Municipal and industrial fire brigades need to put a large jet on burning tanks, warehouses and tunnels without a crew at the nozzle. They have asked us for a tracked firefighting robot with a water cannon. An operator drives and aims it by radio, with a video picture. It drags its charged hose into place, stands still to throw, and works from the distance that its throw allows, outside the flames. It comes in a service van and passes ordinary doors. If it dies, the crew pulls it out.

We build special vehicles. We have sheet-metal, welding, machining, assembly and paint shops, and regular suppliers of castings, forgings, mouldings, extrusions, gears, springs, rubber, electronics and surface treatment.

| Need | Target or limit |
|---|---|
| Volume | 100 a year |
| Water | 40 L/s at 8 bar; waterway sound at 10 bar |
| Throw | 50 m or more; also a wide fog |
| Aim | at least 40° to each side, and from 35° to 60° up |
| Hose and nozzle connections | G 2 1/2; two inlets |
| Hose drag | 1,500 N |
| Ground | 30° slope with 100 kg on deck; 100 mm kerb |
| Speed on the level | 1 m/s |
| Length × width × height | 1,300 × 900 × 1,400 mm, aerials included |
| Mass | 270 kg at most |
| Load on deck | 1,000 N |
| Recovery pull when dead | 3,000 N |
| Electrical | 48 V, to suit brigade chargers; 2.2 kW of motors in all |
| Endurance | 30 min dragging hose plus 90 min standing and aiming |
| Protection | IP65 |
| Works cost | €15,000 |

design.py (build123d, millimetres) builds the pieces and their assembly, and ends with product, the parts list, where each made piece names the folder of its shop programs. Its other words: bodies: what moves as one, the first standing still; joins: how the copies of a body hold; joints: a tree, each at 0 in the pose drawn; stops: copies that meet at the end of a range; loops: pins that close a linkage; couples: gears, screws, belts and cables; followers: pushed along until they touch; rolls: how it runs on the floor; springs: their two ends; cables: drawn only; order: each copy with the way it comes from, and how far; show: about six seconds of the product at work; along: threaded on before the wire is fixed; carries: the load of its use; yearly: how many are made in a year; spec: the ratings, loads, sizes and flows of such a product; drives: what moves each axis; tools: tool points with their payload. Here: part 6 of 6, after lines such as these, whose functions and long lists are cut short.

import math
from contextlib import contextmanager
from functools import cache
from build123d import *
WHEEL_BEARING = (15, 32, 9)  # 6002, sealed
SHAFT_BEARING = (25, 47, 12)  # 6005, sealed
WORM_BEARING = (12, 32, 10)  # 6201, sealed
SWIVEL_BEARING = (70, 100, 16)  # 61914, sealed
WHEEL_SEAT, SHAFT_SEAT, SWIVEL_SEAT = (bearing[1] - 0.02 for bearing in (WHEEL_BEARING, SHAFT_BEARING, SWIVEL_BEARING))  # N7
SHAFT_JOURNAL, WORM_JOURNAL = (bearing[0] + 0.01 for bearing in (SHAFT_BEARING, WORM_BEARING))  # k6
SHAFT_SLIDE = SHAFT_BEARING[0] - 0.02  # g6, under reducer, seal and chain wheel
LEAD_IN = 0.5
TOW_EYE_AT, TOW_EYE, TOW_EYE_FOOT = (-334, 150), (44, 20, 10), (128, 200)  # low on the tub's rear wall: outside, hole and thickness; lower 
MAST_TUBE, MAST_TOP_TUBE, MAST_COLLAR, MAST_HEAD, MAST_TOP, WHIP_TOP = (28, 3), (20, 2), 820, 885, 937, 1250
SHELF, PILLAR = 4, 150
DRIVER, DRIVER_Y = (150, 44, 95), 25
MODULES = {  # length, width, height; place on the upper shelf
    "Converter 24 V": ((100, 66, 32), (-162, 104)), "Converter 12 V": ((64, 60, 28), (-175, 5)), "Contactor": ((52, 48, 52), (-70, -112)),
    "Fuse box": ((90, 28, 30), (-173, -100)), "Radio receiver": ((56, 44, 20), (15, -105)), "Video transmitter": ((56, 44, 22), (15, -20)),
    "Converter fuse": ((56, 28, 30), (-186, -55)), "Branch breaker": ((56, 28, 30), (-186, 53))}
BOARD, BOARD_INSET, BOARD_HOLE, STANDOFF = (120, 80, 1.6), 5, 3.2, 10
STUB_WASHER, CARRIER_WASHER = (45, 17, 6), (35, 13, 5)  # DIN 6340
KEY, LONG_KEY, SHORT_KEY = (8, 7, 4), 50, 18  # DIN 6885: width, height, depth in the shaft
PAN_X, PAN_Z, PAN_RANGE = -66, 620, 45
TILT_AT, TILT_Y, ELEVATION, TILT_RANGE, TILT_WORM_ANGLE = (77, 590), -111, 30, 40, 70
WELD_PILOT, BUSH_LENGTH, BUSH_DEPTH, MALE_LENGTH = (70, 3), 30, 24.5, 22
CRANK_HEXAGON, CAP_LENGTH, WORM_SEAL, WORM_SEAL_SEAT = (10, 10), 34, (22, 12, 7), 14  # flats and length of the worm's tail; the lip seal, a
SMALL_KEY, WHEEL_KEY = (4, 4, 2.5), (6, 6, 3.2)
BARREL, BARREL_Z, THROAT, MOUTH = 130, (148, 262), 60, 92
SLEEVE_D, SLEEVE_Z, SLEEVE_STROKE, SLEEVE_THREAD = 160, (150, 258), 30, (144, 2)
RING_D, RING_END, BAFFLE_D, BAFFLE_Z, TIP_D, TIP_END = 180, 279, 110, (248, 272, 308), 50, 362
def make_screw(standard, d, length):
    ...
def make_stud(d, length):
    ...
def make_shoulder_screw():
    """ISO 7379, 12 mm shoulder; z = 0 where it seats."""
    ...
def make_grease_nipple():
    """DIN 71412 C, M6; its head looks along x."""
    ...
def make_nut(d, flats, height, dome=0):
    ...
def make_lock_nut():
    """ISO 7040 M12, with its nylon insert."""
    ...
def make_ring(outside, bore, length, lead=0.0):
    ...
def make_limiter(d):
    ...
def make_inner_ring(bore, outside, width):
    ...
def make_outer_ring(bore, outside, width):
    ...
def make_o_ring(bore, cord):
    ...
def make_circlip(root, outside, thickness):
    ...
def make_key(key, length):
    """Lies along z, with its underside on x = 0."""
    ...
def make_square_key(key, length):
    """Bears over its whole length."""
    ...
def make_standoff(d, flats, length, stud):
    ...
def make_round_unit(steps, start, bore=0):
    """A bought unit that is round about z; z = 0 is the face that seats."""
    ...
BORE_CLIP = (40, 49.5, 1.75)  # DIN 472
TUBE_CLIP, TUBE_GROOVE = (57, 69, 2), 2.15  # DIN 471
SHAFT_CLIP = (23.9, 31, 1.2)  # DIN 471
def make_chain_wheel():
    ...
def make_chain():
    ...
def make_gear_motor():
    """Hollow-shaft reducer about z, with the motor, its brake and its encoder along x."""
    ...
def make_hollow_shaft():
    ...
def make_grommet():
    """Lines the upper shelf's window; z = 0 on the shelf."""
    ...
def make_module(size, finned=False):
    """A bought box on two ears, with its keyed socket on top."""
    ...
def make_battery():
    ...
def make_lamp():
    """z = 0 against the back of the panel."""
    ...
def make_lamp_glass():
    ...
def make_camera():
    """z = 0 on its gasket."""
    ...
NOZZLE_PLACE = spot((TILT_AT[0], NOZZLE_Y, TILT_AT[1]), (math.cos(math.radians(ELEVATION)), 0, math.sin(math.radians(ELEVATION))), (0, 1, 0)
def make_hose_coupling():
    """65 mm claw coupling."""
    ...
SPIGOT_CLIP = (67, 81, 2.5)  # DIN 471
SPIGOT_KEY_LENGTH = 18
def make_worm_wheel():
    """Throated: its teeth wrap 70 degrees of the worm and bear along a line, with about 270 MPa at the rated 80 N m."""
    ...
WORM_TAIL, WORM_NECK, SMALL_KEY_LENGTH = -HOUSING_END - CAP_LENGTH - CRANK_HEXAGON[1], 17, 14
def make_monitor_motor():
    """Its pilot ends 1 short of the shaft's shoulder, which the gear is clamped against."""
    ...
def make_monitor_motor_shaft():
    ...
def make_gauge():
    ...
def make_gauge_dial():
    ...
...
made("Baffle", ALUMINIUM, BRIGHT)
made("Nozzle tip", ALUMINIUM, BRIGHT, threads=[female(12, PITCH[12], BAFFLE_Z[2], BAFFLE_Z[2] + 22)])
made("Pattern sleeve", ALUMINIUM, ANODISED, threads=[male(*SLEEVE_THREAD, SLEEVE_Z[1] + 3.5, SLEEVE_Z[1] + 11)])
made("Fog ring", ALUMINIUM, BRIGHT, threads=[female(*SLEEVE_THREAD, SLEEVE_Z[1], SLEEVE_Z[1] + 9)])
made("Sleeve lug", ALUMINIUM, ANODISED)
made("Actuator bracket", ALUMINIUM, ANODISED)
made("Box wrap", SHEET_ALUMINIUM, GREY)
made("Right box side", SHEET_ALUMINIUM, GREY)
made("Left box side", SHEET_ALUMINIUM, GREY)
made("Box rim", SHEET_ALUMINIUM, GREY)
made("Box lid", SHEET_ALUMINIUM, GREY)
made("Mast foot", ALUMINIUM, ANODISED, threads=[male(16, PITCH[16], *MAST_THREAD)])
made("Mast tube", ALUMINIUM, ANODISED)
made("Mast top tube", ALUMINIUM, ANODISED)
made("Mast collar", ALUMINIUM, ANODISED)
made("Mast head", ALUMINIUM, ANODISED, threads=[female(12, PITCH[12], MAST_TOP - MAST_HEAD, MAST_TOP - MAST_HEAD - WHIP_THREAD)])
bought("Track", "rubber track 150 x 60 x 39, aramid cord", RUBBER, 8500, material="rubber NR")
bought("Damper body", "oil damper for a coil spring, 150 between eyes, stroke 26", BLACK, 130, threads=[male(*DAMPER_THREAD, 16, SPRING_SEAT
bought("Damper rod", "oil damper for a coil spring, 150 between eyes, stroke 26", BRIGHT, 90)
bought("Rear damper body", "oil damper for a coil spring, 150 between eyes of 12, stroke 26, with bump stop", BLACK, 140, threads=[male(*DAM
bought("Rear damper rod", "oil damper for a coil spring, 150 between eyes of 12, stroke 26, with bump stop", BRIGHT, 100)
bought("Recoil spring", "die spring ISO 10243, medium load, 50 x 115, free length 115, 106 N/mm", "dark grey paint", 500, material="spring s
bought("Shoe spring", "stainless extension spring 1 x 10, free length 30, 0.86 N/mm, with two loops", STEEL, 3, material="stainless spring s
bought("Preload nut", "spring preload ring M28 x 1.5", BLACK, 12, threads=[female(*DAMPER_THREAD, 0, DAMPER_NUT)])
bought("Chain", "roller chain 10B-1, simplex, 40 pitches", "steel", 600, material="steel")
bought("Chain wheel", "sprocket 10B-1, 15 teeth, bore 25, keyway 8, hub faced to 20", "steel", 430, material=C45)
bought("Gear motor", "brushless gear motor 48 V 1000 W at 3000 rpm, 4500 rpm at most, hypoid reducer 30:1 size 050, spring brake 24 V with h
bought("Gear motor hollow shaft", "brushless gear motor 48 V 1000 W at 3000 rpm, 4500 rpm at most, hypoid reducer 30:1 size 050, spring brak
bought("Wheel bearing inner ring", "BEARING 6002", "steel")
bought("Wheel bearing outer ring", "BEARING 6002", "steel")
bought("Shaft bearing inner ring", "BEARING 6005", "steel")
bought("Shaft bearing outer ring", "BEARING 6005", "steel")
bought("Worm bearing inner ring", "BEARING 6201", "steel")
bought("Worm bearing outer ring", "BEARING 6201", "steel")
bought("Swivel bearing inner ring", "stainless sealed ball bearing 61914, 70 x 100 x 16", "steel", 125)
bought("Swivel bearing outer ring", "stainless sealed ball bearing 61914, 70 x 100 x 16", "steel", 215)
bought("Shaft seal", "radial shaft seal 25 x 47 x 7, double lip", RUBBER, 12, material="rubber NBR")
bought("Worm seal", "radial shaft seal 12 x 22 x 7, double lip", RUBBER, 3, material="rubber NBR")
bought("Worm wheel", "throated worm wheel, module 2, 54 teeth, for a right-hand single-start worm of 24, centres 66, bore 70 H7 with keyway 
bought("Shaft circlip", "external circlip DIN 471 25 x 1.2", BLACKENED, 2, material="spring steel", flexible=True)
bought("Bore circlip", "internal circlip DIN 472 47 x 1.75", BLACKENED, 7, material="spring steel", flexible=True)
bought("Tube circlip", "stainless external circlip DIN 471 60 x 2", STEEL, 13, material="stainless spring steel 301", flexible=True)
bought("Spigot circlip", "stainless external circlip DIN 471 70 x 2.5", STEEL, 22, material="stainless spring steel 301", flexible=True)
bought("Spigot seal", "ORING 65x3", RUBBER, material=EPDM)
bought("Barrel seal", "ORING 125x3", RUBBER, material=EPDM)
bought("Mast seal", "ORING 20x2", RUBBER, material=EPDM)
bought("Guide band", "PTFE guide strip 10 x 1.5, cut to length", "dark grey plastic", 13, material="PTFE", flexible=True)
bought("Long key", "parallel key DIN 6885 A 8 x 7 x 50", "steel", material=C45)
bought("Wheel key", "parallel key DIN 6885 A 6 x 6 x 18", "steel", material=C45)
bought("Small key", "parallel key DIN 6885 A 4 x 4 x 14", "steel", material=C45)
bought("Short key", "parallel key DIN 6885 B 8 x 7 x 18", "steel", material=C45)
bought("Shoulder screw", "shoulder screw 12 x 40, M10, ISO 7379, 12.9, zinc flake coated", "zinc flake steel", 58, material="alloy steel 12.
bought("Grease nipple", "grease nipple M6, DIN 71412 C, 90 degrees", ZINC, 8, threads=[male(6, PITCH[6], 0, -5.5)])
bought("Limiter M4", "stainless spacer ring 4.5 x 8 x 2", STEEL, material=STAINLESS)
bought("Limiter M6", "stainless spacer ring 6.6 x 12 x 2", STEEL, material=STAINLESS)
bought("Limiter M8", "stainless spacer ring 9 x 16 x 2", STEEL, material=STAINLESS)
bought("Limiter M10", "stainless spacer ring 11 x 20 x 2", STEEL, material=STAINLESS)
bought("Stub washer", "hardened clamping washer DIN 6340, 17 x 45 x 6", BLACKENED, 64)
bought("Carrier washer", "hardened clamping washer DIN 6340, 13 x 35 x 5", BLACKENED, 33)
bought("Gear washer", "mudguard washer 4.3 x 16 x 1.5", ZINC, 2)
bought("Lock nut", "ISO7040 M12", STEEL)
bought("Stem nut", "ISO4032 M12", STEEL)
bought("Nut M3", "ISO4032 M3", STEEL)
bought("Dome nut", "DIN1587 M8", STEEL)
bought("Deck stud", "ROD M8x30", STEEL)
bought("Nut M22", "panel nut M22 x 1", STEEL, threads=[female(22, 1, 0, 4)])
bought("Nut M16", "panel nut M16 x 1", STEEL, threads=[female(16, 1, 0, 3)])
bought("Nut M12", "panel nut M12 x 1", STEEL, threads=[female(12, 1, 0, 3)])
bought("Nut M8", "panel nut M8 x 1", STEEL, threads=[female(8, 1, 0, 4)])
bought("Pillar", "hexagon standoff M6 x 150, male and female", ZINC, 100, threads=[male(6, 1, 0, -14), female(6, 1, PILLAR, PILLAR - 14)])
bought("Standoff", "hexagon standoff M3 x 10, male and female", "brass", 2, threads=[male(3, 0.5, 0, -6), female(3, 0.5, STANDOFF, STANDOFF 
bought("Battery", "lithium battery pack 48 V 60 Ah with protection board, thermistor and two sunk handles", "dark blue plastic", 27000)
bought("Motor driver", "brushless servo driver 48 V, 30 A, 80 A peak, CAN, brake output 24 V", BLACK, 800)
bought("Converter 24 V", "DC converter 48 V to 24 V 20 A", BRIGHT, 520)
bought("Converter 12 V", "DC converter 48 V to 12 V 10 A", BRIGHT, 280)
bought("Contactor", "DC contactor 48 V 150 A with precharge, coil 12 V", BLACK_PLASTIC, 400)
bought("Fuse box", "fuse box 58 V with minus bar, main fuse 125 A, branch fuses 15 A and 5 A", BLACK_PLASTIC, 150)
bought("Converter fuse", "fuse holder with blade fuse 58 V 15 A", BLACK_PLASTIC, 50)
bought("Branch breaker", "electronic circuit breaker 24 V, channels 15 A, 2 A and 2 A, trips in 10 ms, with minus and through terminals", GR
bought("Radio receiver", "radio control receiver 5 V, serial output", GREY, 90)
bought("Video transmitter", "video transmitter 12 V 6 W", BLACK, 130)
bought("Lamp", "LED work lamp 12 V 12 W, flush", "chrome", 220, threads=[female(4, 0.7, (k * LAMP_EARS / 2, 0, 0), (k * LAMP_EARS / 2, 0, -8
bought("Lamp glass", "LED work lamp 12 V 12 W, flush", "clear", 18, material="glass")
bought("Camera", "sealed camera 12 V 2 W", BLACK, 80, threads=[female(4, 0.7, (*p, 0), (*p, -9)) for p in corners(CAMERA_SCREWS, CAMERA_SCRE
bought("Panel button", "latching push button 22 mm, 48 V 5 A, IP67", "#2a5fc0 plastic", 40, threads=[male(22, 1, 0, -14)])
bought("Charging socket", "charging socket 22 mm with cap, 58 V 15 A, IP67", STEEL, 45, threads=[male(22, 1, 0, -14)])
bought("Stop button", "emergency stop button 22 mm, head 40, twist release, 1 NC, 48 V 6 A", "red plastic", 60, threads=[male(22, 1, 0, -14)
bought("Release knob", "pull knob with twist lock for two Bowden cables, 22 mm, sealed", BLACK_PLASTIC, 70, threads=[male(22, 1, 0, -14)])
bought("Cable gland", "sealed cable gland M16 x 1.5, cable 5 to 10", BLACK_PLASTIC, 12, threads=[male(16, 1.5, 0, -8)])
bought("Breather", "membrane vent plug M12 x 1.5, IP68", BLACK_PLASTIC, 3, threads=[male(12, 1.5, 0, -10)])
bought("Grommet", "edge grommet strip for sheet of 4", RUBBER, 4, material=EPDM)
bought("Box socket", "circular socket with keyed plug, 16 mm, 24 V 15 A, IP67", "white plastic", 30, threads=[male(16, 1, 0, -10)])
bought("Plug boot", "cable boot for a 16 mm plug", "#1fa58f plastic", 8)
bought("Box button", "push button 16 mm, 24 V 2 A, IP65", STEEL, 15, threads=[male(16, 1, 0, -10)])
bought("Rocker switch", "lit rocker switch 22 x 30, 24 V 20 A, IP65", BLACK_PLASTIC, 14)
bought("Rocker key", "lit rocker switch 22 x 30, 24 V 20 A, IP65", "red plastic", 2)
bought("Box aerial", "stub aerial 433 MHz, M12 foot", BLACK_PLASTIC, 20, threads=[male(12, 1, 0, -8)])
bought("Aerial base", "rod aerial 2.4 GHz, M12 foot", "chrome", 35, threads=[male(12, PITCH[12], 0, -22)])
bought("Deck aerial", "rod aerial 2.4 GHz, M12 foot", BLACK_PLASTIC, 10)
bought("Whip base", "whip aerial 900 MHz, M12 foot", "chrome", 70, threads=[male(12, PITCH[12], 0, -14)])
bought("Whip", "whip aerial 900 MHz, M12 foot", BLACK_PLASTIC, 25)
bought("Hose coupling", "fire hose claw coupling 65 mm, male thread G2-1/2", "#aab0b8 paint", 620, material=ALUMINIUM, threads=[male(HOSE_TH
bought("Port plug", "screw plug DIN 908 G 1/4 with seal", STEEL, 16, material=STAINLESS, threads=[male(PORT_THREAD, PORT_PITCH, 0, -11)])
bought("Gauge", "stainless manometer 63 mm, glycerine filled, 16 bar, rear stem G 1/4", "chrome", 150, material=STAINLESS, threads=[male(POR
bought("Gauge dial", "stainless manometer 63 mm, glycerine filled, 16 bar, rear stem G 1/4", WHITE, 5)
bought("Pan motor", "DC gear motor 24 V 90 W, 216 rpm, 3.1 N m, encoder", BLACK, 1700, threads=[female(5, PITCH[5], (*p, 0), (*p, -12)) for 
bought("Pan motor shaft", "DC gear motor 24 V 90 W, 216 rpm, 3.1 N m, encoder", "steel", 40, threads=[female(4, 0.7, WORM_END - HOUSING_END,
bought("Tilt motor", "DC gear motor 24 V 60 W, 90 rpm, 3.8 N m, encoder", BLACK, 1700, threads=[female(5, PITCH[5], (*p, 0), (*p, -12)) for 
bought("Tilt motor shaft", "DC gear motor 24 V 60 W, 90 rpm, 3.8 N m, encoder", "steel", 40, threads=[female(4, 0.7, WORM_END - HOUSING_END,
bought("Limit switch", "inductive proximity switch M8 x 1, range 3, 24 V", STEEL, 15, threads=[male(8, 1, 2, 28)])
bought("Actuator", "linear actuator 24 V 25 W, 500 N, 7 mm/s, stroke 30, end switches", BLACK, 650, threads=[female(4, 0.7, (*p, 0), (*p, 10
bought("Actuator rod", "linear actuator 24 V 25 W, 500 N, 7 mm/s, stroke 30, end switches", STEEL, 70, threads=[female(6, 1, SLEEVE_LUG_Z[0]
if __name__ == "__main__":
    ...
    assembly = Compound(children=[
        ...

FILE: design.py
        *copies("Chain", make_chain()),  # Chain
        *copies("Chain wheel", make_chain_wheel()),  # Chain wheel
        *copies("Gear motor", make_gear_motor()),  # Gear motor
        *copies("Gear motor hollow shaft", make_hollow_shaft()),  # Gear motor hollow shaft
        *copies("Wheel bearing inner ring", make_inner_ring(*WHEEL_BEARING)),  # Wheel bearing inner ring
        *copies("Wheel bearing outer ring", make_outer_ring(*WHEEL_BEARING)),  # Wheel bearing outer ring
        *copies("Shaft bearing inner ring", make_inner_ring(*SHAFT_BEARING)),  # Shaft bearing inner ring
        *copies("Shaft bearing outer ring", make_outer_ring(*SHAFT_BEARING)),  # Shaft bearing outer ring
        *copies("Worm bearing inner ring", make_inner_ring(*WORM_BEARING)),  # Worm bearing inner ring
        *copies("Worm bearing outer ring", make_outer_ring(*WORM_BEARING)),  # Worm bearing outer ring
        *copies("Swivel bearing inner ring", make_inner_ring(*SWIVEL_BEARING)),  # Swivel bearing inner ring
        *copies("Swivel bearing outer ring", make_outer_ring(*SWIVEL_BEARING)),  # Swivel bearing outer ring
        *copies("Shaft seal", make_ring(SHAFT_BEARING[1], SHAFT_SLIDE, 7, 0.5)),  # Shaft seal
        *copies("Worm seal", make_ring(*WORM_SEAL, LEAD_IN)),  # Worm seal
        *copies("Worm wheel", make_worm_wheel()),  # Worm wheel
        *copies("Shaft circlip", make_circlip(*SHAFT_CLIP)),  # Shaft circlip
        *copies("Bore circlip", make_circlip(*BORE_CLIP)),  # Bore circlip
        *copies("Tube circlip", make_circlip(*TUBE_CLIP)),  # Tube circlip
        *copies("Spigot circlip", make_circlip(*SPIGOT_CLIP)),  # Spigot circlip
        *copies("Spigot seal", make_o_ring(65, 3)),  # Spigot seal
        *copies("Barrel seal", make_o_ring(125, 3)),  # Barrel seal
        *copies("Mast seal", make_o_ring(20, 2)),  # Mast seal
        *copies("Guide band", make_guide_band()),  # Guide band
        *copies("Long key", make_key(KEY, LONG_KEY)),  # Long key
        *copies("Wheel key", make_key(WHEEL_KEY, SPIGOT_KEY_LENGTH)),  # Wheel key
        *copies("Small key", make_key(SMALL_KEY, SMALL_KEY_LENGTH)),  # Small key
        *copies("Short key", make_square_key(KEY, SHORT_KEY)),  # Short key
        *copies("Shoulder screw", make_shoulder_screw()),  # Shoulder screw
        *copies("Grease nipple", make_grease_nipple()),  # Grease nipple
        *copies("Limiter M4", make_limiter(4)),  # Limiter M4
        *copies("Limiter M6", make_limiter(6)),  # Limiter M6
        *copies("Limiter M8", make_limiter(8)),  # Limiter M8
        *copies("Limiter M10", make_limiter(10)),  # Limiter M10
        *copies("Stub washer", make_ring(*STUB_WASHER)),  # Stub washer
        *copies("Carrier washer", make_ring(*CARRIER_WASHER)),  # Carrier washer
        *copies("Gear washer", make_ring(16, 4.3, 1.5)),  # Gear washer
        *copies("Lock nut", make_lock_nut()),  # Lock nut
        *copies("Stem nut", make_nut(12, 18, 10.8)),  # Stem nut
        *copies("Nut M3", make_nut(3, 5.5, 2.4)),  # Nut M3
        *copies("Dome nut", make_nut(8, 13, 6.4, dome=16)),  # Dome nut
        *copies("Deck stud", make_stud(8, 30)),  # Deck stud
        *copies("Nut M22", make_nut(22, 25, 4)),  # Nut M22
        *copies("Nut M16", make_nut(16, 19, 3)),  # Nut M16
        *copies("Nut M12", make_nut(12, 14, 3)),  # Nut M12
        *copies("Nut M8", make_nut(8, 13, 4)),  # Nut M8
        *copies("Pillar", make_standoff(6, 10, PILLAR, 14)),  # Pillar
        *copies("Standoff", make_standoff(3, 5.5, STANDOFF, 6)),  # Standoff
        *copies("Battery", make_battery()),  # Battery
        *copies("Motor driver", make_module(DRIVER, finned=True)),  # Motor driver
        *copies("Converter 24 V", make_module(MODULES["Converter 24 V"][0], finned=True)),  # Converter 24 V
        *copies("Converter 12 V", make_module(MODULES["Converter 12 V"][0], finned=True)),  # Converter 12 V
        *copies("Contactor", make_module(MODULES["Contactor"][0])),  # Contactor
        *copies("Fuse box", make_module(MODULES["Fuse box"][0])),  # Fuse box
        *copies("Converter fuse", make_module(MODULES["Converter fuse"][0])),  # Converter fuse
        *copies("Branch breaker", make_module(MODULES["Branch breaker"][0])),  # Branch breaker
        *copies("Radio receiver", make_module(MODULES["Radio receiver"][0])),  # Radio receiver
        *copies("Video transmitter", make_module(MODULES["Video transmitter"][0], finned=True)),  # Video transmitter
        *copies("Lamp", make_lamp()),  # Lamp
        *copies("Lamp glass", make_lamp_glass()),  # Lamp glass
        *copies("Camera", make_camera()),  # Camera
        *copies("Panel button", make_round_unit([(20, -14), (22, 0), (29, 8), (24, 17)], -30)),  # Panel button
        *copies("Charging socket", make_round_unit([(20, -14), (22, 0), (30, 3), (25, 6)], -24)),  # Charging socket
        *copies("Stop button", make_round_unit([(20, -14), (22, 0), (29, 10), (20, 18), (40, 25), (40, 28, 30)], -42)),  # Stop button
        *copies("Release knob", make_round_unit([(16, -14), (22, 0), (28, 3), (10, 9), (26, 16)], -30)),  # Release knob
        *copies("Cable gland", make_round_unit([(16, 0), (21, 3.5), (15.2, 5.5), (21, 19), (21, 15, 25)], -8, bore=8.2)),  # Cable gland
        *copies("Breather", make_round_unit([(12, 0), (17, 6)], -10)),  # Breather
        *copies("Grommet", make_grommet()),  # Grommet
        *copies("Box socket", make_round_unit([(16, 0), (20, 3), (18.5, 14), (16, 22)], -10)),  # Box socket
        *copies("Plug boot", make_round_unit([(19, 10), (19, 13, 50)], 0, bore=0)),  # Plug boot
        *copies("Box button", make_round_unit([(14, -10), (16, 0), (19, 4), (14, 8)], -22)),  # Box button
        *copies("Rocker switch", make_rocker_switch()),  # Rocker switch
        *copies("Rocker key", make_rocker_key()),  # Rocker key
        *copies("Box aerial", make_round_unit([(12, 0), (15, 8), (11, 8, 76)], -8)),  # Box aerial
        *copies("Aerial base", make_round_unit([(12, 0), (17, 6), (13, 28)], -22)),  # Aerial base
        *copies("Deck aerial", make_round_unit([(10, 6, 142)], 28)),  # Deck aerial
        *copies("Whip base", make_round_unit([(12, 0), (37, 18)], -14)),  # Whip base
        *copies("Whip", make_round_unit([(15, 8, 32), (8, 56), (3, WHIP_TOP - MAST_TOP)], 18)),  # Whip
        *copies("Hose coupling", make_hose_coupling()),  # Hose coupling
        *copies("Port plug", make_port_plug()),  # Port plug
        *copies("Gauge", make_gauge()),  # Gauge
        *copies("Gauge dial", make_gauge_dial()),  # Gauge dial
        *copies("Pan motor", make_monitor_motor()),  # Pan motor
        *copies("Pan motor shaft", make_monitor_motor_shaft()),  # Pan motor shaft
        *copies("Tilt motor", make_monitor_motor()),  # Tilt motor
        *copies("Tilt motor shaft", make_monitor_motor_shaft()),  # Tilt motor shaft
        *copies("Limit switch", make_round_unit([(8, 28), (6.5, 33)], 0)),  # Limit switch
        *copies("Actuator", make_actuator()),  # Actuator
        *copies("Actuator rod", make_actuator_rod()),  # Actuator rod
        *copies("Sunk screw M8x20", make_screw("ISO10642", 8, 20)),  # Sunk screw M8x20
        *copies("Sunk screw M10x35", make_screw("ISO10642", 10, 35)),  # Sunk screw M10x35
        *copies("Set screw M5x8", make_screw("ISO4026", 5, 8)),  # Set screw M5x8
        *copies("Set screw M6x8", make_screw("ISO4026", 6, 8)),  # Set screw M6x8
        *copies("Cap screw M4x8", make_screw("ISO4762", 4, 8)),  # Cap screw M4x8
        *copies("Cap screw M4x10", make_screw("ISO4762", 4, 10)),  # Cap screw M4x10
        *copies("Cap screw M4x16", make_screw("ISO4762", 4, 16)),  # Cap screw M4x16
        *copies("Cap screw M5x8", make_screw("ISO4762", 5, 8)),  # Cap screw M5x8
        *copies("Cap screw M5x20", make_screw("ISO4762", 5, 20)),  # Cap screw M5x20
        *copies("Cap screw M5x45", make_screw("ISO4762", 5, 45)),  # Cap screw M5x45
        *copies("Cap screw M6x12", make_screw("ISO4762", 6, 12)),  # Cap screw M6x12
        *copies("Cap screw M6x16", make_screw("ISO4762", 6, 16)),  # Cap screw M6x16
        *copies("Cap screw M6x20", make_screw("ISO4762", 6, 20)),  # Cap screw M6x20
        *copies("Cap screw M6x30", make_screw("ISO4762", 6, 30)),  # Cap screw M6x30
        *copies("Cap screw M6x35", make_screw("ISO4762", 6, 35)),  # Cap screw M6x35
        *copies("Cap screw M6x70", make_screw("ISO4762", 6, 70)),  # Cap screw M6x70
        *copies("Cap screw M8x22", make_screw("ISO4762", 8, 22)),  # Cap screw M8x22
        *copies("Cap screw M8x30", make_screw("ISO4762", 8, 30)),  # Cap screw M8x30
        *copies("Cap screw M10x50", make_screw("ISO4762", 10, 50)),  # Cap screw M10x50
        *copies("Cap screw M12x30", make_screw("ISO4762", 12, 30)),  # Cap screw M12x30
        *copies("Cap screw M16x35", make_screw("ISO4762", 16, 35)),  # Cap screw M16x35
        *copies("Button screw M3x6", make_screw("ISO7380", 3, 6)),  # Button screw M3x6
        *copies("Button screw M4x10", make_screw("ISO7380", 4, 10)),  # Button screw M4x10
        *copies("Button screw M4x12", make_screw("ISO7380", 4, 12)),  # Button screw M4x12
        *copies("Button screw M4x16", make_screw("ISO7380", 4, 16)),  # Button screw M4x16
        *copies("Button screw M6x12", make_screw("ISO7380", 6, 12)),  # Button screw M6x12
        *copies("Button screw M6x45", make_screw("ISO7380", 6, 45)),  # Button screw M6x45
        *copies("Flange screw M6x12", make_screw("ISO7380-2", 6, 12)),  # Flange screw M6x12
        *copies("Flange screw M8x12", make_screw("ISO7380-2", 8, 12)),  # Flange screw M8x12
    ])

product = {
    "name": "Tracked firefighting robot",
    "yearly": 100,
    "pieces": PIECES,
    "bodies": BODIES,
    "joins": JOINS,
    "joints": JOINTS,
    "stops": STOPS,
    "loops": LOOPS,
    "couples": COUPLES,
    "followers": FOLLOWERS,
    "springs": SPRINGS,
    "rolls": {"along": FORE, "wheels": WHEELS, "driven_by": "right sprocket"},
    "drives": DRIVES,
    "tools": [{"on": "Nozzle tip-1", "at": point_of(NOZZLE_PLACE, (0, 0, TIP_END)), "payload_kg": 1.5}],  # the water in outlet and nozzle
    "cables": CABLES,
    "order": ORDER,
    "show": [
        {"light": True, "seconds": 0.3},
        {"move": {"right sprocket": 360, "left sprocket": 360}, "seconds": 1.6},
        {"move": {"pan": -PAN_RANGE, "tilt": 20}, "seconds": 1.2},
        {"move": {"pattern": SLEEVE_STROKE, "tilt": TILT_RANGE}, "seconds": 0.8},
        {"move": {"pan": PAN_RANGE, "tilt": 10}, "seconds": 1.6},
        {"move": {"pan": 0, "tilt": 0, "pattern": 0}, "seconds": 1},
    ],
    "carries": [{"on": ["Deck-1"], "newtons": 1000}],
    "spec": {
        "grams": 230000,
        "size": [1135, 803, 1250],
        "volts": 48, "watts": 2200, "ip": 65,
        "mates": [["Thread bush-1", "G2 1/2"], ["Thread bush-2", "G2 1/2"], ["Outlet nipple-1", "G2 1/2"]],
        "flows": [{"of": "water", "bar": 8, "in": point_of(INLETS[1], (0, 0, BUSH_LENGTH + 45)), "out": point_of(NOZZLE_PLACE, (0, 35, BAFFLE_Z[0]))}],
        "loads": [{"on": "Nozzle body-1", "newtons": 1600, "way": BACKWARD, "at": point_of(NOZZLE_PLACE, (0, 0, BARREL_Z[1]))},  # the jet's recoil
                  {"on": "Hose coupling-1", "newtons": 1500, "way": AFT},  # the drag of a full hose
                  {"on": "Tow eye-1", "newtons": 3000, "way": AFT, "at": [TOW_EYE_AT[0], 0, TOW_EYE_AT[1]]},  # twice what skids the robot with its brakes on
                  *[{"in": f"{casting}-1", "bar": 10} for casting in ("Inlet fork", "Monitor base", "Riser", "Loop", "Outlet")]],
    },
}
